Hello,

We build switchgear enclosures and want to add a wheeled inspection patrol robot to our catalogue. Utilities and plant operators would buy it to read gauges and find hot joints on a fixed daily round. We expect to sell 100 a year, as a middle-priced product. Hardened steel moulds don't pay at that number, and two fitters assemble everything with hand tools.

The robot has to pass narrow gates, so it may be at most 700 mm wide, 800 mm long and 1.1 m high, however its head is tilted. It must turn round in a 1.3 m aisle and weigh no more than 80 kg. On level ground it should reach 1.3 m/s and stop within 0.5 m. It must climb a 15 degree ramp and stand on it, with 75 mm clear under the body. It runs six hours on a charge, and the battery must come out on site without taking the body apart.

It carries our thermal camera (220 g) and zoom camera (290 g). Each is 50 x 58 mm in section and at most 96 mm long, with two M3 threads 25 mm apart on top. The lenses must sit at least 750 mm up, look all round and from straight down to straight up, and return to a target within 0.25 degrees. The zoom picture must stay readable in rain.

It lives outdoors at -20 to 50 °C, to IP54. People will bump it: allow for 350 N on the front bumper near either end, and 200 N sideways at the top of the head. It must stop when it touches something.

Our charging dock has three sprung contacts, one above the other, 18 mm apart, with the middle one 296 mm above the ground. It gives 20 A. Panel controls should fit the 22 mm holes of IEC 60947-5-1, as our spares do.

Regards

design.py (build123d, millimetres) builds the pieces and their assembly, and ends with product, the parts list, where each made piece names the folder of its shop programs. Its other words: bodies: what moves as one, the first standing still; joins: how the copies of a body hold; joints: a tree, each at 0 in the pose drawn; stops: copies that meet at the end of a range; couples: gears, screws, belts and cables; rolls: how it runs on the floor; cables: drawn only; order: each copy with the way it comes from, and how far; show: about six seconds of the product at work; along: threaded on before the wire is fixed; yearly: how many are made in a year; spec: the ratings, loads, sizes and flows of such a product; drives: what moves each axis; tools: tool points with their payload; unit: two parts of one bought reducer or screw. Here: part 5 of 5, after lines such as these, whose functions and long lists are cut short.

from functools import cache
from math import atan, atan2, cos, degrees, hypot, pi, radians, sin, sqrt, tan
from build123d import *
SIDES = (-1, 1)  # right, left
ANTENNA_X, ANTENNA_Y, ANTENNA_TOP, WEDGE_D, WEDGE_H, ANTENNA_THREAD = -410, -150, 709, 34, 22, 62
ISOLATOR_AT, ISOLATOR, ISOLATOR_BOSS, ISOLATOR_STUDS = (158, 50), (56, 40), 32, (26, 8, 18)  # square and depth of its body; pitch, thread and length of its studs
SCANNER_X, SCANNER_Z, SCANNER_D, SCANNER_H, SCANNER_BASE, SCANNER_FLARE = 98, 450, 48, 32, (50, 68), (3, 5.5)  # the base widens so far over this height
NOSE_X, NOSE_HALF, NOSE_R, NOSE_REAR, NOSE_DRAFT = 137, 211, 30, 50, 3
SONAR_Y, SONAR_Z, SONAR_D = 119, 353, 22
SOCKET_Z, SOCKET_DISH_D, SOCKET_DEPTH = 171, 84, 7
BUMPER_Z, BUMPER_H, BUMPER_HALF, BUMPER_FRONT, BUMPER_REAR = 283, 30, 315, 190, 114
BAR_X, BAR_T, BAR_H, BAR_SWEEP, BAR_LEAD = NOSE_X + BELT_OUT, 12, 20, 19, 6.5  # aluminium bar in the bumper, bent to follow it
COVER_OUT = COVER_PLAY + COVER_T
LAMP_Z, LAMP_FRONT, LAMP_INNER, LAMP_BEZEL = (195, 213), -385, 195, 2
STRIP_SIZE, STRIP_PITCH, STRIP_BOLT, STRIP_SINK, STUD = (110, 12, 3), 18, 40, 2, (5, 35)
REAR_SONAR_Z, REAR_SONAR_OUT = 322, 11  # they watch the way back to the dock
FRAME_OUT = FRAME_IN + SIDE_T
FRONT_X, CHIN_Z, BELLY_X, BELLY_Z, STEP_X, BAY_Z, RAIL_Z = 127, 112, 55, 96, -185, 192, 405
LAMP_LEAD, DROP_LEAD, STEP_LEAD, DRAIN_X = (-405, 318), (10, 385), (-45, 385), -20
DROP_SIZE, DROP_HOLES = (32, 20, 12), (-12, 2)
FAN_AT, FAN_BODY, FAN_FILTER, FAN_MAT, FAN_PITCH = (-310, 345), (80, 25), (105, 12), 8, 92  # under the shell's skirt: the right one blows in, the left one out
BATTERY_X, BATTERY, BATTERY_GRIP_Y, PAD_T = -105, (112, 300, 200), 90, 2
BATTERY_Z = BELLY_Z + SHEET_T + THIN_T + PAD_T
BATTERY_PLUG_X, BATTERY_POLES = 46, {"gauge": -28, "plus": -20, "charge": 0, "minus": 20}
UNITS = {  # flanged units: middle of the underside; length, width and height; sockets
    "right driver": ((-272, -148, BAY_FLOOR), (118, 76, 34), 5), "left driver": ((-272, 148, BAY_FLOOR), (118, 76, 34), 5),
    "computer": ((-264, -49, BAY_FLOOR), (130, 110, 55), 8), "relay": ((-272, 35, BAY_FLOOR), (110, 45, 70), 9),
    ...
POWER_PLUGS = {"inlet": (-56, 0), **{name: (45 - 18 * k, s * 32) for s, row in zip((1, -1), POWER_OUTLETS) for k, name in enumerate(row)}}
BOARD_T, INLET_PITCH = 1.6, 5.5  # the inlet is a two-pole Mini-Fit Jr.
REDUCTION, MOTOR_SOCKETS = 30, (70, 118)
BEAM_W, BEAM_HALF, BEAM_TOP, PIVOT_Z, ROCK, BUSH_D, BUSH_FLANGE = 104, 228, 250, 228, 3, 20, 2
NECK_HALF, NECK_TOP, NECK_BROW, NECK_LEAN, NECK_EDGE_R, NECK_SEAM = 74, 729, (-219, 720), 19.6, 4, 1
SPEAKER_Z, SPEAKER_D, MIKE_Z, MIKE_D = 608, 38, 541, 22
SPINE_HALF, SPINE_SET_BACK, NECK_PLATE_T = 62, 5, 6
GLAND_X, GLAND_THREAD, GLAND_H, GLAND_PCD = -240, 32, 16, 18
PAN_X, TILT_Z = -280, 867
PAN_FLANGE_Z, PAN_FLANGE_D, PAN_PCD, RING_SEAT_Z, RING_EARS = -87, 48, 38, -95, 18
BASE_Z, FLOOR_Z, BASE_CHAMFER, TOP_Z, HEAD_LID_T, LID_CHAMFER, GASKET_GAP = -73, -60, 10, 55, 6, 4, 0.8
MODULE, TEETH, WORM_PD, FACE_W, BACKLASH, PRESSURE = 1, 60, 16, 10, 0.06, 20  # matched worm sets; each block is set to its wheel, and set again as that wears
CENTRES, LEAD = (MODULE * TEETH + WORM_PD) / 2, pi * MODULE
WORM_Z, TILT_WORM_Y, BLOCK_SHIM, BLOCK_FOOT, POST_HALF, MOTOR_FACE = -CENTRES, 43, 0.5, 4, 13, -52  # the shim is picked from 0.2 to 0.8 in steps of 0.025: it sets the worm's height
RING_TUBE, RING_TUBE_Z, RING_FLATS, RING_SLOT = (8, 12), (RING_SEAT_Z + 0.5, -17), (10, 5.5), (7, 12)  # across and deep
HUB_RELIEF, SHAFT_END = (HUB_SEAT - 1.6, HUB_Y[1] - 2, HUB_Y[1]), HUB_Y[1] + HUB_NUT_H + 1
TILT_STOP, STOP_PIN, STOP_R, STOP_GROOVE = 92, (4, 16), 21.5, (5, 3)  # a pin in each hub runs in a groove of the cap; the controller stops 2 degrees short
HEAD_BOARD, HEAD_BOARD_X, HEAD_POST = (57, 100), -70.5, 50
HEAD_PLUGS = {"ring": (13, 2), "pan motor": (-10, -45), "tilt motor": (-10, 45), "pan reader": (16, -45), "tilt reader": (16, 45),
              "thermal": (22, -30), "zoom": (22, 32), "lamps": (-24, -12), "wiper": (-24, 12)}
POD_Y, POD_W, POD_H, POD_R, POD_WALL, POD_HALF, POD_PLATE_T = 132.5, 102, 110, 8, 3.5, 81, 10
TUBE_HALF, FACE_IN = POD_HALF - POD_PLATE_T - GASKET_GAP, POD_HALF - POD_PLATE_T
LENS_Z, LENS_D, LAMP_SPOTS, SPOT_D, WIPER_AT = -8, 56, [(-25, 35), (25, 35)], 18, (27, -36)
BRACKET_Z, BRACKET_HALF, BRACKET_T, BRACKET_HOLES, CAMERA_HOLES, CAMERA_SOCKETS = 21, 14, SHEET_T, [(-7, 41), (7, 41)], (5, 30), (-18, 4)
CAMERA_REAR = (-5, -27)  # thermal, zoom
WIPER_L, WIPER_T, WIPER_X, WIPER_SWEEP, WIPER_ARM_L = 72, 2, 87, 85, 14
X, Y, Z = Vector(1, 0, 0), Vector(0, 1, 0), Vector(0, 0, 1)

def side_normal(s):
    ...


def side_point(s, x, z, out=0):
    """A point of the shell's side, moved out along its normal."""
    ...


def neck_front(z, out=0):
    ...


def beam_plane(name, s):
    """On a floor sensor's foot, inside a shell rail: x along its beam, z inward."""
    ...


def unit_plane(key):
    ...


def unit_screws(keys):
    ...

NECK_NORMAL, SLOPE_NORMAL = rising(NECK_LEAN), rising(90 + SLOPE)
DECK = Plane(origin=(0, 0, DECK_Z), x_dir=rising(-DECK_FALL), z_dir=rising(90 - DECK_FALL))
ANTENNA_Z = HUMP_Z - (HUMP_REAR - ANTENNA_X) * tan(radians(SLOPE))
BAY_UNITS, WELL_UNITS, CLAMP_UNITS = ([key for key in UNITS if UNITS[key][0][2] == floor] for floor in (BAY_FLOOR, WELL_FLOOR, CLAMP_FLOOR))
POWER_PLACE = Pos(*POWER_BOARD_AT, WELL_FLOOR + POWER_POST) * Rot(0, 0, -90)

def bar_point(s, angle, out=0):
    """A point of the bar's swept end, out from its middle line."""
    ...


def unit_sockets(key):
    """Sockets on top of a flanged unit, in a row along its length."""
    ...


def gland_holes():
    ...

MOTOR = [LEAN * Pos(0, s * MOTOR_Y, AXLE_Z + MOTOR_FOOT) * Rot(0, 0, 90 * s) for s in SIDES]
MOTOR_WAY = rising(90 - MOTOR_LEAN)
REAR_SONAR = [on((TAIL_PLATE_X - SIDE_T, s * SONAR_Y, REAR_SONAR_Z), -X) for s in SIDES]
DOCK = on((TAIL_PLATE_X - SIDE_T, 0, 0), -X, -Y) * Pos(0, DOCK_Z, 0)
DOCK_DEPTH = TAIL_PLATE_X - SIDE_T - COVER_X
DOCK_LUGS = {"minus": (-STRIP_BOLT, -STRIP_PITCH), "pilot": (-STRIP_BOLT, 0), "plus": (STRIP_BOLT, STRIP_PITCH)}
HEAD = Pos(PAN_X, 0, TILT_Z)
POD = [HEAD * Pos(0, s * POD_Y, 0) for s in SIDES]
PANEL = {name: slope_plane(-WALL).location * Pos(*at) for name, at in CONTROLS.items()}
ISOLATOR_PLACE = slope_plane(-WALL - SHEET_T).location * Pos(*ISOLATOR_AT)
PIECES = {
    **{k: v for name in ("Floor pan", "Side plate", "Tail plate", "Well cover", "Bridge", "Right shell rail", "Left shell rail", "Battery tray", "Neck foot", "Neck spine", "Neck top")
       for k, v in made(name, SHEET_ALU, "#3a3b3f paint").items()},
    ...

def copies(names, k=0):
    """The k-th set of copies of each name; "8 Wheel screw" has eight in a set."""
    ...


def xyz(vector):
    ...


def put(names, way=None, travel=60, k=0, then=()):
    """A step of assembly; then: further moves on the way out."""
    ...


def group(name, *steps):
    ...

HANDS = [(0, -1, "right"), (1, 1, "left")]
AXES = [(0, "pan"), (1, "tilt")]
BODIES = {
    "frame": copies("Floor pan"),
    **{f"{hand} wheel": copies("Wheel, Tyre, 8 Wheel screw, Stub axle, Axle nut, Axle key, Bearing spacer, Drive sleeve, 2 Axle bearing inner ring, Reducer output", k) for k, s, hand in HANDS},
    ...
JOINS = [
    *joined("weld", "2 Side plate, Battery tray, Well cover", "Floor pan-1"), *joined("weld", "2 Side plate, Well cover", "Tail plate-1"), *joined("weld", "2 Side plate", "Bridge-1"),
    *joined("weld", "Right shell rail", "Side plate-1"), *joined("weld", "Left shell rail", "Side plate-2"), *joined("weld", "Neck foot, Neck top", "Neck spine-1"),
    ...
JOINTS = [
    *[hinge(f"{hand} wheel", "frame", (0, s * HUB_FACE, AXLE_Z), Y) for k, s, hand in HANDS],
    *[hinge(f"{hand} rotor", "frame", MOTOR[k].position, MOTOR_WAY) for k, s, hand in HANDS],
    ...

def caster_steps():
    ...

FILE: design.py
def axle_steps(k, s, hand):
    out = Y * s
    return [
        group(f"{hand} axle", put("Stub axle", k=k), put("Axle key", X * -s, 40, k)),
        group(f"{hand} housing", put("Axle housing", k=k), put("Axle seal", out, 20, k), put("Axle bearing inner ring, Axle bearing outer ring", -out, 120, 2 * k + 1), put("Bearing spacer", -out, 120, k),
              put("Axle bearing inner ring, Axle bearing outer ring", -out, 120, 2 * k), put("Housing circlip", -out, 80, k), put(f"@{hand} axle", out, 120), put("Axle nut", -out, 80, k), put("Drive sleeve", -out, 80, k)),
        put(f"@{hand} housing", out, 150), put("4 Housing screw", out, 80, k),
    ]


def motor_steps(k, s, hand):
    return [group(f"{hand} gear motor", put("Reducer case, Reducer output, Reducer input", k=k), put("Drive motor, Drive motor rotor", MOTOR_WAY, 60, k), put("4 Motor screw", MOTOR_WAY, 150, k)),
            put(f"@{hand} gear motor", Y * -s, 33, then=[Z * 400]), put("4 Reducer screw", Y * s, 150, k)]


def worm_steps(k, axis):
    return [group(f"{axis} worm", put("Worm shaft", k=k), put("Worm", -X, 60, k), put("Worm pin", (Y, Z)[k], 20, k),
                  *[put("Worm bearing inner ring, Worm bearing outer ring", X * s, 30, 2 * k + n) for n, s in enumerate(SIDES)]),
            group(f"{axis} worm block", put("Worm block", k=k), put(f"@{axis} worm", X, 100), put("Worm plug", X, 30, k), put("Worm coupling", -X, 40, k),
                  put("Stepper motor, Stepper rotor", -X, 40, k), put("4 Stepper screw", X, 11, k, then=[Z * 60]), put("2 Coupling set screw", Z, 30, k))]


def pod_steps(k, s, hand):
    return [
        group(f"{hand} pod", put("Pod body", k=k), put("Pod hub", Y * s, 10, k, then=[X * -150]), put("4 Pod hub screw", Y * -s, 30, k), put("Tilt stop pin", Y * -s, 30, k)),
        put("Hub key", Z, 80, k), put(f"@{hand} pod", Y * s), put("Hub nut", Y * s, 10, k, then=[X * -150]), put(f"@{hand} camera", X, 170),
        group(f"{hand} pod back", put("Pod back", k=k), put("Pod gasket", X, 20, k + 2)), put(f"@{hand} pod back", -X, 60), put("4 Pod nut", -X, 30, k),
        put("4 Hood spacer", Z, 20, k), put("Sun hood", Z, 60, k), put("4 Hood screw", Z, 30, k),
    ]


def camera_steps(k, camera):
    return [put("Pod gasket", -X, 60, k), put("Camera bracket", -X, 60, k), put("2 Bracket screw", -X, 120, k), put(camera, -X, 120), put("2 Camera screw", Z, 50, k), put("4 Pod rod", -X, 30, k)]


HEAD_STEPS = [
    *[step for axis in AXES for step in worm_steps(*axis)],
    *[group(f"{axis} wheel", put("Worm wheel", k=k), put("Encoder ring", way, 20, k)) for (k, axis), way in zip(AXES, (Z, Y))],
    group("slip ring", put("Slip ring stator, Slip ring rotor"), put("Slip ring tube", Z, 20)),
    group("pan cap", put("Pan seal cap"), put("Pan seal", -Z, 20)),
    *[group(f"{hand} tilt cap", put("Tilt cap", k=k), put("Tilt seal", Y * s, 20, k), put("Head bearing inner ring, Head bearing outer ring", Y * -s, 20, k + 2)) for k, s, hand in HANDS],
    group("tilt shaft", put("Tilt shaft"), put("Wheel key", Z, 20, 1)),
    group("tilt housing", put("Head housing"), put("Vent", -X, 20), put("Encoder reader", Z, 80, 1), put("2 Tilt reader screw", -Y, 20, then=[Z * 80]),
          put("@tilt wheel", -Y, 20, then=[Z * 100]), put("@tilt shaft", -Y, 200), put("Wheel set screw", Z, 60, 1), put("Tilt circlip", Y, 60),
          *[step for k, s, hand in HANDS for step in (put(f"@{hand} tilt cap", Y * s), put("4 Tilt cap screw", Y * s, 40, k))], put("Head gasket", Z, 20, 1)),
    group("wiper", put("Wiper arm"), put("Wiper spring", X, 20), put("Blade carrier", -X, 20), put("Blade rivet", Y, 20), put("Wiper blade", -X, 20)),
    group("right camera", put("Thermal face"), put("Lens cone", X, 40), put("Thermal window", -X, 20), *camera_steps(0, "Thermal camera")),
    group("left camera", put("Zoom face"), put("Zoom window, 2 Spot lamp", X, 40), put("Wiper motor, Wiper shaft", -X), put("@wiper", X, 30), put("Wiper nut", X, 30), *camera_steps(1, "Zoom camera")),
    # The slip ring's arm goes on in plain view, and the lid last, when the leads of slip ring and pods are plugged in
    group("head", put("Head base"), put("Head bearing inner ring, Head bearing outer ring", -Z, 40, 1), put("Pan spacer", -Z, 30), put("Head bearing inner ring, Head bearing outer ring", -Z, 30), put("@pan cap", -Z, 30),
          put("6 Pan cap screw", -Z, 30), put("Pan shaft", -Z, 90), put("Wheel key", X, 80), put("@pan wheel", Z), put("Shaft circlip", Z, 20), put("Wheel set screw", X, 80),
          put("Worm block shim", -Y, 80), put("Worm block shim", Y, 80, 1), put("@pan worm block", -Y, 80), put("@tilt worm block", Y, 80),
          put("2 Worm block dowel", Z), put("6 Worm block screw", Z), put("Pedestal", -Z, 30), put("4 Pan shaft screw", -Z, 50),
          put("@slip ring", -Z, 120), put("2 Slip ring screw", -Z, 50), put("2 Pan reader post, 4 Head board post", Z, 80), put("Encoder reader", Z), put("Slip ring arm", Z, 30),
          put("2 Pan reader screw", Z, 40), put("Head gasket", Z, 80), put("@tilt housing", Z, 100), put("4 Head base screw", -Z, 28, then=[X * 20, Z * -60]), put("Head board", Z, 80), put("4 Head board screw", Z, 80),
          *[step for hand in HANDS for step in pod_steps(*hand)], put("Head lid", Z, 20), put("4 Head lid screw", Z, 30)),
]

ORDER = [
    put("Floor pan"), put("Battery tray", Z, 350),
    *[step for k, s, hand in HANDS for step in (group(f"{hand} side", put("Side plate", k=k), put("4 Housing nut", Y * -s, 20, k)), put(f"@{hand} side", Y * s))],
    put("Tail plate", -X), put("Well cover", Z, 300), group("bridge", put("Bridge"), put("4 Neck foot nut", -Z)), put("Right shell rail", -Y), put("Left shell rail", Y),
    put("@bridge", Z, 80), put("Nose grommet", X, 20), *[put("3 Side grommet", Y * s, 20, k) for k, s, hand in HANDS], put("Drain", -Z, 30), *caster_steps(), *[step for hand in HANDS for step in axle_steps(*hand)],
    put("4 Bumper spacer, 2 Ultrasonic sensor", X), put("2 Sensor nut", -X, 40, then=[Z * 200]), put("Nose cover", X, 120), put("Charging socket", X), put("Socket nut", -X, 40, then=[Z * 400]),
    group("bumper", put("Bumper"), put("Bumper contact edge", -X, 90), put("Bumper bar", -X), put("Bumper cable bush", -X)), put("@bumper", X, 80), put("4 Bumper screw", -X, 60, then=[Z * 300]),
    put("2 Sensor spacer", -X, 30), put("2 Ultrasonic sensor", -X, k=1), put("2 Sensor nut", X, 30, 1, then=[Z * 200]),
    *[put(names, Z, 120, then=[X * 200, Z * 250]) for names in ("2 Servo driver, Computer, Safety relay, 2 Drive contactor", "18 Bay screw")],
    *[put(names, Z, 250) for names in ("Supply buffer, Inertial unit, Precharge resistor, Logic fuse, Main fuse, Return bar, 4 Power board post", "12 Well screw", "Power board", "4 Power board screw")],
    *[step for (k, s, hand), names in zip(HANDS, ("Radio bridge, Converter", "Network hub, Sensor box")) for step in (
        put(names, Y * -s, 20, then=[X * 200, Z * 250]), put("4 Unit screw", Y * -s, 60, k, then=[X * 200, Z * 250]), put("Filter fan", Y * s, 26, k, then=[Z * -250]), put("4 Filter screw", Y * -s, 60, k, then=[X * 250, Z * 250]),
        put("Drop sensor", -side_normal(s), 5, k, then=[X * 45, Z * 150]), put("2 Drop sensor screw", side_normal(s), 30, k),
        put("2 Step sensor spacer", -side_normal(s), 5, k, then=[Z * -50, Y * s * 80]), put("Step sensor", -side_normal(s), 5, k, then=[Z * -50, Y * s * 80]), put("2 Step sensor screw", side_normal(s), 40, k))],
    *[step for hand in HANDS for step in motor_steps(*hand)],
    put("Battery pad", Z, 450), put("2 Battery rod", Z, 450), put("2 Battery nut", Z, 450), put("2 Battery nut", -Z, 30, 1), put("2 Side seal", Z, 200), put("2 End seal", Z, 200),
    group("scanner", put("Scanner base"), put("2 Scanner base insert", -DECK.z_dir, 20), put("Laser scanner", Z, 20), put("2 Scanner screw", -Z, 30)),
    group("shell", put("Body shell"), put("4 Lid insert", DECK.z_dir, 80), put("Hatch frame", -Z, 300), put("Lid gasket", DECK.z_dir, 80), put("@scanner", Z, 80), put("2 Scanner base screw", -DECK.z_dir, 300),
          put("Switch plate", -SLOPE_NORMAL, 30, then=[Z * -300]), put("Door gasket", SLOPE_NORMAL), put("Antenna wedge", Z, 120), put("Antenna wedge", -Z, 300, 1), put("Antenna", Z, 200), put("Antenna nut", -Z, 300),
          put("Emergency stop button, Reset button, Brake release switch", SLOPE_NORMAL, 120), put("3 Panel nut", -SLOPE_NORMAL, 50, then=[Z * -300]),
          put("Isolator switch", -SLOPE_NORMAL, 40, then=[Z * -300]), put("4 Isolator screw", SLOPE_NORMAL, 30), *[put("Arch flare", Y * s, 40, k) for k, s, hand in HANDS]),
    put("@shell", Z, 350), *[put("4 Shell screw", side_normal(s), 40, k) for k, s, hand in HANDS],
    *[group(f"strip {k + 1}", put("Charging strip", k=k), put("2 Terminal stud", X, 20, k)) for k in range(3)],
    group("contact block", put("Contact block"), *[put(f"@strip {k + 1}", -X) for k in range(3)], put("6 Terminal washer", X, 30), put("6 Terminal nut", X, 30), put("3 Lug nut", X, 20)), put("@contact block", -X),
    group("rear cover", put("Rear cover"), put("Right tail lens", -X - Y, 30), put("Left tail lens", Y - X, 30), *[put("Tail lamp", Y * -s, 20, k, then=[Z * -60]) for k, s, hand in HANDS]),
    put("@rear cover", -X, 400), put("4 Dock screw", -X), *[put("2 Cover screw", side_normal(s), 40, k) for k, s, hand in HANDS],
    group("neck", put("Neck spine"), put("Neck foot", -Z, 20), put("Neck top", Z, 20), put("Neck seal", -Z, 20),
          put("Speaker spacer, Microphone spacer", NECK_NORMAL), put("Neck strip", NECK_NORMAL), put("Speaker, Microphone", NECK_NORMAL), put("Speaker nut, Microphone nut", -NECK_NORMAL, 30),
          put("Neck gland", Z, 30, then=[X * -120]), put("Gland nut", -Z, 20)),
    put("@neck", Z, 80), put("4 Neck foot screw", Z, 30), group("collar", put("Lamp collar"), put("Collar lamp", Z, 30), put("4 Collar spacer", Z, 30), put("Collar gasket", Z, 20)), put("@collar", Z, 30),
    *HEAD_STEPS, put("@head", Z), put("4 Head screw", -Z, 50),
    group("left neck shell", put("Left neck shell"), put("Seam seal", -Y, 20)), put("@left neck shell", Y, 120), put("Right neck shell", -Y, 120), *[put("3 Neck screw", Y * s, 40, k) for k, s, hand in HANDS],
    *[put("Push sign", Y * s, 40, k) for k, s, hand in HANDS],
    group("battery clamp", put("Battery clamp"), put("2 Charge guard", Z), put("4 Guard screw", Z)),
    # The battery goes in and out through the hatch: up past the axle housings, forward over the leaning motors, and up
    put("Battery", Z, 90, then=[(59, 0, 45), Z * 250]), put("@battery clamp", Z, 20, then=[X * 30, Z * 200]), put("2 Battery nut", Z, 250, 2),
    put("Hatch cover", DECK.z_dir), put("10 Hatch screw", DECK.z_dir), put("Service door", SLOPE_NORMAL, 20), put("8 Door screw", SLOPE_NORMAL, 20), put("4 Lid spacer", DECK.z_dir, 80),
    put("Deck lid", DECK.z_dir, 120), put("4 Lid screw", DECK.z_dir, 80),
    *[step for k, s, hand in HANDS for step in (group(f"{hand} wheel", put("Wheel", k=k), put("Tyre", Y * s, 90, k)), put(f"@{hand} wheel", Y * s, 90), put("8 Wheel screw", Y * s, 80, k))],
]


def lead(d, finish, *way):
    """A cable along the corners of way, bent round each at 3.5 diameters; a name in way is the body that carries the corners after it."""
    corners, body = [], "frame"
    for item in way:
        if isinstance(item, str):
            body = item
        else:
            corners.append((body, Vector(item) + (HEAD.position if body != "frame" else Vector())))
    runs = [(b[1] - a[1]).normalized() for a, b in zip(corners, corners[1:])]
    through = [(*corners[0], runs[0])]
    for (body, at), before, after in zip(corners[1:], runs, runs[1:]):
        back = 3.5 * d * tan(radians(before.get_angle(after)) / 2)
        through += [(body, at - before * back, before), (body, at + after * back, after)] if back > 0.05 else []
    through.append((*corners[-1], runs[-1]))
    return {"d": d, "finish": finish, "through": [[body, xyz(at), xyz(run)] for body, at, run in through]}


def socket(key, k=0, across=0):
    return unit_plane(key).from_local_coords((unit_sockets(key)[k], across, UNITS[key][1][2] + 5))


def battery_pole(name, along=0):
    return Vector(BATTERY_X + BATTERY_PLUG_X + along, BATTERY_POLES[name], BATTERY_Z + BATTERY[2] + 8)


def power_plug(name, along=0):
    return (POWER_PLACE * Pos(POWER_PLUGS[name][0] + along, POWER_PLUGS[name][1], BOARD_T)).position


def head_plug(name):
    return Vector(*HEAD_PLUGS[name], BOARD_T) + (HEAD_BOARD_X, 0, FLOOR_Z + HEAD_POST)


def leave(at, z):
    """Straight up or down from a socket to the height z."""
    return [at, Vector(at.X, at.Y, z)]


def enter(at, z):
    return leave(at, z)[::-1]


def arch(start, end, z):
    return leave(start, z) + enter(end, z)


def off_wall(at, y):
    """Straight in from a socket on a side plate, to y from the middle."""
    return [at, Vector(at.X, y if at.Y > 0 else -y, at.Z)]


def to_wall(at, y):
    return off_wall(at, y)[::-1]


def behind_panel(name):
    return [(PANEL[name] * Pos(0, 0, -depth)).position for depth in (40, 65)]


def isolator_stud(s):
    return [(ISOLATOR_PLACE * Pos(s * ISOLATOR_STUDS[0] / 2, 0, -ISOLATOR[1] - ISOLATOR_STUDS[2] - out)).position for out in (0, 16)]


def off_floor_sensor(name, s, x, z):
    """Back along the sensor's beam, and in through the grommet at x and z."""
    plane = beam_plane(name, s)
    at = plane.from_local_coords((-DROP_SIZE[0] / 2, 0, DROP_SIZE[2] / 2))
    knee = at + plane.x_dir * ((z - at.Z) / plane.x_dir.Z)
    return [at, knee, (x, knee.Y, z)]


def lane(x, s, z, y=178):
    """From the nose back along a side plate, clear of the battery's way out."""
    return [(x, s * y, z), (BEHIND_BATTERY, s * y, z)]


def to_sensor_box(z, k, across, y):
    return [(BEHIND_BATTERY, y, z), *to_wall(socket("sensor box", k, across), y)]


def dock_lug(name):
    at = (DOCK * Pos(*DOCK_LUGS[name], DOCK_DEPTH - STRIP_SINK + STRIP_SIZE[2] - STUD[1])).position
    return [at, at + X * 15]


def gland(name, z):
    x, y = gland_holes()[name]
    return Vector(GLAND_X + x, y, z)


def up_the_neck(name, z):
    x, y = (0.8 * v for v in gland_holes()[name])
    return [gland(name, z), gland(name, 640), (PAN_X + x, y, 705), (PAN_X + x, y, TILT_Z + RING_SEAT_Z - 34)]


def off_slip_ring(y):
    return ["pan", (1, y, RING_TUBE_Z[0] + 9), (1, y, RING_TUBE_Z[1] - 2.5)]


def into_tilt_shaft(x, y, z, top):
    """A slack loop over the shaft, down its slot and along its bore into a pod."""
    return [(x + 22, y, top), "tilt", (x, y, 20), (x, y, z), (x, POD_LANE if y > 0 else -POD_LANE, z)]


def to_camera(s, k):
    return [(-55, s * POD_LANE, CAMERA_SOCKETS[k]), (-55, s * POD_Y, CAMERA_SOCKETS[k]), (CAMERA_REAR[s > 0] - 5, s * POD_Y, CAMERA_SOCKETS[k])]


RED, JACKET, DATA, SAFETY = "#c0281e plastic", "black rubber", "#2a62b8 plastic", "#e8c21a plastic"
BEHIND_BATTERY, POD_LANE, SOCKET_BACK = -169, SHAFT_END + 4, NOSE_X - SOCKET_DEPTH - 30

# Rails:  traction, battery 25.6 V, 20 A rated, 60 A peak: battery (80 A fuse inside), 60 A fuse, isolator, two contactors in series, both servo drivers, return bar, battery (10 and 6 mm2). The bar is bonded to the frame with 6 mm2.
#         The first contactor closes without load, 22 ohm across the second charge the drivers' capacitors with 1.2 A at most, and the second closes 0.5 s later.
#         logic, 25.6 V 5 A, taken before the contactors with 10 mm2: 10 A fuse, buffer, and power board, with a fuse each for computer, converter, head, head drives, safety relay, brakes, lamps, and sensors with fans.
#         12 V 5 A from the converter: hub, radio and scanner. In the head, from the head board's regulators: 12 V for cameras and lamps, 5 V for both encoders, 3.3 V for the logic.
#         head drives, 25.6 V 2 A, through the safety relay's instant contacts: both steppers and the wiper.
#         brakes, 25.6 V 2 A, through the safety relay's delayed contacts and each driver's brake output. Nothing else can open them.
#         charge, 20 A: socket and dock strips each have a diode and 25 A fuse on the battery's clamp, joined to the charge pole by 10 mm2, so the battery can't feed either long lead.
#         Below 5 C the battery's board gives the charger's current to the heating mat first. The two fans keep the body within 6 K of the air at 80 W.
# Drives: each servo driver feeds its motor (4 x 1.5 mm2) and its encoder and brake (a second cable); CAN runs from the computer through both drivers.
#         Their logic supply, torque-off, stop and speed-limit signals come from the safety relay in one cable each.
#         The head board drives both steppers, the wiper motor and the lamps, reads both encoders and the wiper's park switch, and feeds both cameras.
#         It stops both steppers when an encoder lags 0.5 degrees behind its steps.
#         The slip ring carries the head's supply (2 rings), that of its drives (2), RS-485 from the computer (2) and Ethernet from each camera to the hub (2 x 4).
#         A greased worm passes 37% of the stepper's work: 4 N m at the joint ask 0.18 N m of it, and 6 N m 0.27.
# Stop:   stop button, bumper edge, both step sensors, a driver's overspeed, the buffer's supply-fail contact and the pilot pin of the charging socket trip the safety relay. It cuts the head's drives at once and has both drivers brake;
#         0.7 s later it takes their torque off, drops both contactors and cuts the brakes' supply. It arms again only if both mirror contacts show the contactors open. Cameras and computer stay on.
#         After the stop button only the reset button arms it again; after the edge or a step sensor the computer may, and the robot can then only creep backward until they are clear.
#         The spring brakes give 270 to 400 N, so they are for holding (194 N at 15 degrees) and close on a robot that stands: every stop ends within 0.6 s, even at 80 kg, and if the battery fails
#         the buffer feeds relay, drivers' logic and brakes for over 1 s while the choppers take the motors' current.
#         The inertial unit sets the speed limit by the slope: 1.5 m/s on the level, 1.1 at 5 degrees, 0.7 at 10, 0.25 at 15. From these the strongest brakes, closed by a broken lead, don't overturn it either.
#         From 1.5 m/s the robot stops in 440, with 50 ms of delay. Turns are limited to 15 degrees a second. Within 1 m of anything that the ultrasonic sensors see, in reverse, and when a drop sensor misses the floor 750 ahead,
#         it creeps at 0.15 m/s (0.1 on slopes over 5 degrees), and then stops in 13 at most, or 16 at 80 kg, inside the edge's 20 of overtravel.
#         At that speed the step sensors judge the floor 160 ahead of the axle: the crest of a 15 degree ramp reads as 55 down at most, they trip at 70, and the belly clears 92.
#         To push it by hand, the key is held turned: the relay keeps the contactors open and feeds the brakes, until the key is let go, anything trips it, or the wheels pass 0.4 m/s.
#         The robot stops with a tenth of its charge left; a battery that has run flat since takes a charger or booster in the socket, whose pilot pin bars driving but not the key.
# Sensors: the sensor box feeds the four ultrasonic, two drop and two step sensors with 24 V, and passes their signals to relay and computer. Inertial unit, microphone and speaker hang on the computer.
#         The battery's board counts the charge, and reports it with current and temperature to the computer, as one end of the drivers' CAN line.
# Plugs:  like plugs on a board have like pins. Power board: inlet Mini-Fit Jr. 2, fused 24 V outlets VH 2 and XH 2, computer VH 3, dock pilot XH 3.
#         Head board: slip ring XH 6, steppers PH 4, encoders PH 5, wiper PH 6, cameras PH 2, lamps XH 2.
CABLES = [
    # traction and logic supply
    lead(6, RED, *arch(battery_pole("plus"), socket("fuse"), 386)),
    lead(6, RED, *leave(socket("fuse", 1), 322), (-358, 115, 322), *isolator_stud(-1)[::-1]),
    lead(6, RED, *isolator_stud(1), (-340, 150, 330), *enter(socket("first contactor", 1, 3.5), 310)),
    lead(6, RED, *arch(socket("first contactor", 2, -3.5), socket("second contactor", 1), 277)),
    lead(5, RED, *arch(socket("first contactor", 2, 3.5), socket("precharge", 1), 308)),
    lead(5, RED, *arch(socket("precharge"), socket("second contactor", 2) - X * 3, 318)),
    *[lead(5, RED, *arch(socket("second contactor", 2, 3.5 * s) + X * 2, socket(f"{hand} driver", 2, -3 * s), z)) for (k, s, hand), z in zip(HANDS, (308, 276))],
    lead(6, JACKET, *arch(battery_pole("minus"), socket("return bar", 1, 3.5), 386)),
    *[lead(5, JACKET, *arch(socket("return bar", 3, 3 * s), socket(f"{hand} driver", 2, 3 * s), z)) for (k, s, hand), z in zip(HANDS, (332, 316))],
    lead(5, "#7fae2e plastic", *leave(socket("return bar", 2, 3), 318), (-410, 152, 318), (-448, 152, 318), *enter(unit_screws(["return bar"])[0] + Z * 6, 318)),
    lead(6, RED, *arch(socket("first contactor", 1, -3.5), socket("logic fuse", 1), 324)),
    lead(3, RED, *arch(socket("logic fuse"), socket("buffer", 0, 3), 338)),
    lead(3, JACKET, *leave(socket("return bar", 1, -3.5), 344), (-442, 80, 344), *enter(socket("buffer", 0, -3), 344)),
    *[lead(3, finish, *arch(socket("buffer", 1, 3 * s), power_plug("inlet") + X * s * INLET_PITCH / 2, z)) for s, finish, z in ((1, RED, 322), (-1, JACKET, 326))],
    lead(4, JACKET, *arch(power_plug("computer"), socket("computer"), 304)),
    lead(4, JACKET, *leave(power_plug("converter"), 345), *to_wall(socket("converter"), 125)),
    lead(3, JACKET, *off_wall(socket("converter", 1), 120), *to_wall(socket("hub", 5), 120)),
    lead(3, JACKET, *off_wall(socket("converter", 2), 140), *to_wall(socket("radio", 2), 140)),
    lead(3, JACKET, *leave(Vector(SCANNER_X, -2.5, SCANNER_Z), 404), *lane(SCANNER_X, -1, 404), (BEHIND_BATTERY, -135, 404), *to_wall(socket("converter", 3), 135)),
    *[lead(3, JACKET, *leave(power_plug("fans", -1.5 * s), z), *to_wall(Vector(FAN_AT[0] - 34, s * (FRAME_OUT - FAN_BODY[1]), FAN_AT[1] + 34), 150)) for s, z in zip(SIDES, (370, 372))],
    # charge
    lead(4, RED, (SOCKET_BACK, -8, SOCKET_Z), (80, -8, SOCKET_Z), (80, -178, SOCKET_Z), (80, -178, 235), (-30, -178, 235), (-30, -178, 355), *enter(socket("socket guard"), 355)),
    lead(4, JACKET, (SOCKET_BACK, 8, SOCKET_Z), (80, 8, SOCKET_Z), (80, 178, SOCKET_Z), *lane(80, 1, 235), (BEHIND_BATTERY, 105, 328), *enter(socket("return bar", 2, -3), 328)),
    lead(4, RED, *dock_lug("plus"), (-425, -20, 355), *enter(socket("dock guard", 1), 355)),
    lead(4, JACKET, *dock_lug("minus"), (-443, 52, 320), *enter(socket("return bar"), 320)),
    lead(3, DATA, *dock_lug("pilot"), *enter(power_plug("pilot"), 304)),
    *[lead(6, RED, *arch(socket(key, 1 - k), battery_pole("charge") + Y * 3.5 * s, 355)) for (k, s, hand), key in zip(HANDS, CLAMP_UNITS)],
    lead(4, DATA, *arch(battery_pole("gauge"), socket("computer", 1, 4.5), 340)),
    # drives
    *[lead(d, finish, at, (at.X, s * 188, at.Z), (-190, s * 188, z), *enter(socket(f"{hand} driver", n), z))
      for k, s, hand in HANDS for d, finish, along, z, n in ((7, "#e0701c plastic", MOTOR_SOCKETS[0], 270, 4), (4, "#2e8b45 plastic", MOTOR_SOCKETS[1], 295, 3)) for at in [(MOTOR[k] * Pos(40, 0, along)).position]],
    lead(4, DATA, *arch(socket("computer", 1), socket("right driver", 0, -3), 298)),
    lead(4, DATA, *arch(socket("right driver", 0, 3), socket("left driver"), 296)),
    # stop circuit
    lead(3, JACKET, *arch(power_plug("relay"), socket("relay", 0, 3), 306)),
    lead(3, JACKET, *arch(power_plug("head drives"), socket("relay", 0, -3), 310)),
    lead(4, SAFETY, *behind_panel("stop"), *enter(socket("relay", 1, 3), 390)),
    lead(3, SAFETY, *arch(socket("buffer", 2), socket("relay", 1, -3), 326)),
    lead(3, SAFETY, *behind_panel("reset"), *enter(socket("relay", 2, -3), 400)),
    lead(3, SAFETY, *behind_panel("release"), *enter(socket("relay", 2, 3), 370)),
    lead(3, JACKET, *arch(power_plug("brakes"), socket("relay", 8), 340)),
    *[lead(3, JACKET, *arch(socket("relay", 8, 4.5 * s), socket(f"{hand} driver", 1, 3 * s), z)) for (k, s, hand), z in zip(HANDS, (322, 302))],
    lead(3, SAFETY, (BAR_X + BAR_T, 0, BUMPER_Z), (100, 0, BUMPER_Z), (100, 0, 325), *lane(100, 1, 325), (BEHIND_BATTERY, 125, 325), *enter(socket("relay", 7, 3), 318)),
    lead(3, SAFETY, (SOCKET_BACK, 0, SOCKET_Z + 8), (72, 0, SOCKET_Z + 8), (72, 172, SOCKET_Z + 8), *lane(72, 1, 228, 172), (BEHIND_BATTERY, 80, 295), *enter(socket("relay", 7, -3), 295)),
    lead(3, SAFETY, *arch(socket("computer", 2), socket("relay", 3, -3), 288)),
    lead(3, SAFETY, *leave(socket("relay", 3, 3), 342), *to_wall(socket("sensor box", 2, -3), 130)),
    *[lead(3, SAFETY, *arch(socket("relay", 4, 3 * s), socket(f"{hand} driver", 1, -3 * s), z)) for (k, s, hand), z in zip(HANDS, (300, 286))],
    *[lead(3, finish, *arch(socket("relay", n, 4.5 * s), socket(key, pole), z - 2 * s)) for s, key in zip(SIDES, BAY_UNITS[-2:]) for finish, n, pole, z in ((JACKET, 5, 0, 286), (SAFETY, 6, 3, 292))],  # coils and mirror contacts
    # sensors and network
    lead(3, JACKET, *leave(power_plug("sensors"), 372), *to_wall(socket("sensor box", 1), 125)),
    lead(4, DATA, *leave(socket("computer", 4), 372), *to_wall(socket("sensor box", 2, 3), 85)),
    *[lead(3, JACKET, (FRONT_X - 28, s * SONAR_Y, SONAR_Z), (84, s * SONAR_Y, SONAR_Z), (84, s * SONAR_Y, z), *lane(84, 1, z), *to_sensor_box(z, 5, 3 * s, y)) for (k, s, hand), z, y in zip(HANDS, (393, 381), (132, 144))],
    *[lead(3, JACKET, *off_floor_sensor("drop", s, *DROP_LEAD), *way, *to_sensor_box(z, 3, 3 * s, y))
      for s, way, z, y in ((-1, [(DROP_LEAD[0], -178, DROP_LEAD[1]), (75, -178, DROP_LEAD[1]), *lane(75, 1, 389)], 389, 136), (1, lane(DROP_LEAD[0], 1, DROP_LEAD[1]), DROP_LEAD[1], 140))],
    *[lead(3, JACKET, *off_floor_sensor("step", s, *STEP_LEAD), (STEP_LEAD[0], s * 173, STEP_LEAD[1]), (BEHIND_BATTERY, s * 173, 398), *to_sensor_box(398, 4, 3 * s, y)) for s, y in zip(SIDES, (128, 148))],
    *[lead(3, JACKET, at, at + X * 16, (-400, y, z), *to_wall(socket("sensor box", 0, 3 * s), out))
      for (k, s, hand), y, z, out in zip(HANDS, (-60, 122), (374, 350), (135, 112)) for at in [(REAR_SONAR[k] * Pos(0, 0, REAR_SONAR_OUT - 28)).position]],
    lead(3, JACKET, *arch(socket("inertial"), socket("computer", 3), 330)),
    lead(4, DATA, *leave(socket("computer", 7), 410), *to_wall(socket("hub", 3), 110)),
    lead(4, DATA, *off_wall(socket("radio", 1), 130), *to_wall(socket("hub", 2), 130)),
    lead(4, DATA, *leave(Vector(SCANNER_X, 2.5, SCANNER_Z), 412), *lane(SCANNER_X, 1, 412), (BEHIND_BATTERY, 135, 412), *to_wall(socket("hub", 4), 135)),
    lead(4, JACKET, *leave(Vector(ANTENNA_X, ANTENNA_Y, ANTENNA_Z + WEDGE_H - ANTENNA_THREAD), 364), *to_wall(socket("radio"), 125)),
    # lamps and neck
    *[lead(3, JACKET, side_point(s, LAMP_LEAD[0], sum(LAMP_Z) / 2, COVER_OUT - 8), (LAMP_LEAD[0], s * 243, sum(LAMP_Z) / 2), (LAMP_LEAD[0], s * 243, LAMP_LEAD[1]), (LAMP_LEAD[0], s * 178, LAMP_LEAD[1]),
           (x, s * 150, z), *enter(power_plug(f"{hand} lamp"), z)) for (k, s, hand), x, z in zip(HANDS, (-415, -430), (328, 340))],
    *[lead(3, JACKET, neck_front(z, -SPINE_SET_BACK - 24), neck_front(z, -SPINE_SET_BACK - out), gland(name, 540), gland(name, 445), *enter(socket("computer", 6, across), 420))
      for name, z, out, across in (("speaker", SPEAKER_Z, 46, -3), ("microphone", MIKE_Z, 42, 3))],
    lead(3, JACKET, *leave(power_plug("collar"), 365), gland("collar", 440), gland("collar", 640), (PAN_X - 18, 0, 712), (PAN_X - 18, 0, NECK_TOP + 14), (PAN_X - 44, 0, NECK_TOP + 14)),
    *[lead(4, JACKET, *leave(start, z), *up_the_neck(name, 460)) for name, start, z in (("head", power_plug("head"), 385), ("head drives", socket("relay", 6), 400), ("bus", socket("computer", 5), 400))],
    *[lead(4, DATA, *off_wall(socket("hub", k), 120), *up_the_neck(name, 445)) for k, name in enumerate(("thermal", "zoom"))],
    # head
    lead(2.5, JACKET, *off_slip_ring(0), (-34, 0, -19.5), (-34, 0, 16), *enter(head_plug("ring"), 16)),
    *[lead(3, JACKET, "pan", *leave(head_plug(f"{axis} motor"), 12), (-62, s * 61, 12), (-62, y + s * 18, WORM_Z + 21)) for axis, s, y in (("pan", -1, -CENTRES), ("tilt", 1, TILT_WORM_Y - 2))],
    lead(2.5, JACKET, "pan", *leave(head_plug("pan reader"), 24), (28, -22, 24), (28, -22, -26), (28, -10, -26)),
    lead(2.5, JACKET, "pan", *leave(head_plug("tilt reader"), 40), (26, TILT_WORM_Y + 12, 40), (26, TILT_WORM_Y + 12, 10)),
    *[lead(2, DATA, *off_slip_ring(2.4 * s), (-14, 2.4 * s, -19.5), (-34, s * 12, -19.5), (-34, s * 12, 38), *into_tilt_shaft(-2, s * 9, -3, 38), *to_camera(s, 0)) for s in SIDES],
    *[lead(2, JACKET, "pan", *leave(head_plug(name), 44), *into_tilt_shaft(-2, s * 12, 1, 44), *to_camera(s, 1)) for name, s in (("thermal", -1), ("zoom", 1))],
    *[lead(1.6, JACKET, "pan", *leave(head_plug("lamps") + Y * n, 36), *into_tilt_shaft(2 + n, 4 + n, 3, 36), (2 + n, POD_LANE, z), (18, POD_Y + y, z), (FACE_IN - 10, POD_Y + y, z)) for n, (y, z) in zip(SIDES, LAMP_SPOTS)],
    lead(2.5, JACKET, "pan", *leave(head_plug("wiper"), 42), *into_tilt_shaft(2, 0.5, -2, 42), (2, POD_LANE, -43), (2, POD_Y + WIPER_AT[0] + 3, -43), (FACE_IN - 30, POD_Y + WIPER_AT[0] + 3, WIPER_AT[1] - 4)),
]

product = {
    "name": "Wheeled inspection patrol robot", "yearly": 100, "pieces": PIECES, "bodies": BODIES, "joins": JOINS, "joints": JOINTS, "order": ORDER, "cables": CABLES,
    "stops": [{"joint": "caster beam", "at": ROCK * s, "between": [f"Beam buffer-{k + 1}", f"Side plate-{k + 1}"]} for k, s, hand in HANDS]
    + [{"joint": "tilt", "at": TILT_STOP * s, "between": copies("Tilt stop pin, Tilt cap", k)} for k, s, hand in HANDS],
    "couples": [*[{"follows": f"{hand} rotor", "drive": f"{hand} wheel", "ratio": REDUCTION * s, "between": copies("Reducer input, Reducer output", k), "unit": True} for k, s, hand in HANDS],
                *[{"follows": f"{axis} worm", "drive": axis, "ratio": ratio, "between": copies("Worm, Worm wheel", k)} for (k, axis), ratio in zip(AXES, (TEETH, -TEETH))]],
    "rolls": {"along": [1, 0, 0], "wheels": [[f"{hand} {wheel}", f"{tyre}-{k + 1}"] for wheel, tyre in (("wheel", "Tyre"), ("caster", "Caster tyre")) for k, s, hand in HANDS]},
    "drives": [*[{"joint": f"{hand} wheel", "by": copies("Drive motor, Drive motor rotor", k), "rated": 17, "peak": 40, "speed": 570, "brake": True} for k, s, hand in HANDS],
               *[{"joint": axis, "by": copies("Stepper motor, Stepper rotor", k), "rated": 4, "peak": 6, "speed": speed} for (k, axis), speed in zip(AXES, (60, 30))],
               {"joint": "wiper", "by": copies("Wiper motor, Wiper shaft"), "rated": 0.1, "peak": 0.2, "speed": 170}],
    "tools": [{"on": "Zoom face-1", "at": xyz(POD[1].position + (POD_HALF, 0, LENS_Z)), "payload_kg": 0}],  # its cameras are its only payload
    "show": [{"move": {"roll": 450}, "seconds": 1.8}, {"move": {"pan": -70, "tilt": 35}, "seconds": 1.4}, {"move": {"wiper": WIPER_SWEEP}, "light": True, "seconds": 0.5}, {"move": {"wiper": 0}, "seconds": 0.5},
             {"move": {"pan": 110, "tilt": -25}, "seconds": 3}, {"move": {"pan": 0, "tilt": 0, "roll": 700}, "seconds": 1.9}],
    "spec": {"grams": 76500, "volts": 25.6, "watts": 480, "ip": 54, "run_hours": 6, "use": "vehicle, outdoor", "celsius": [-20, 50],
             "loads": [{"on": "Bumper bar-1", "newtons": 350, "way": [-1, 0, 0], "at": xyz(bar_point(1, BAR_SWEEP - 1, BAR_T / 2) + Z * BUMPER_Z)}, {"on": "Head lid-1", "newtons": 200, "way": [0, 1, 0]}]},
}
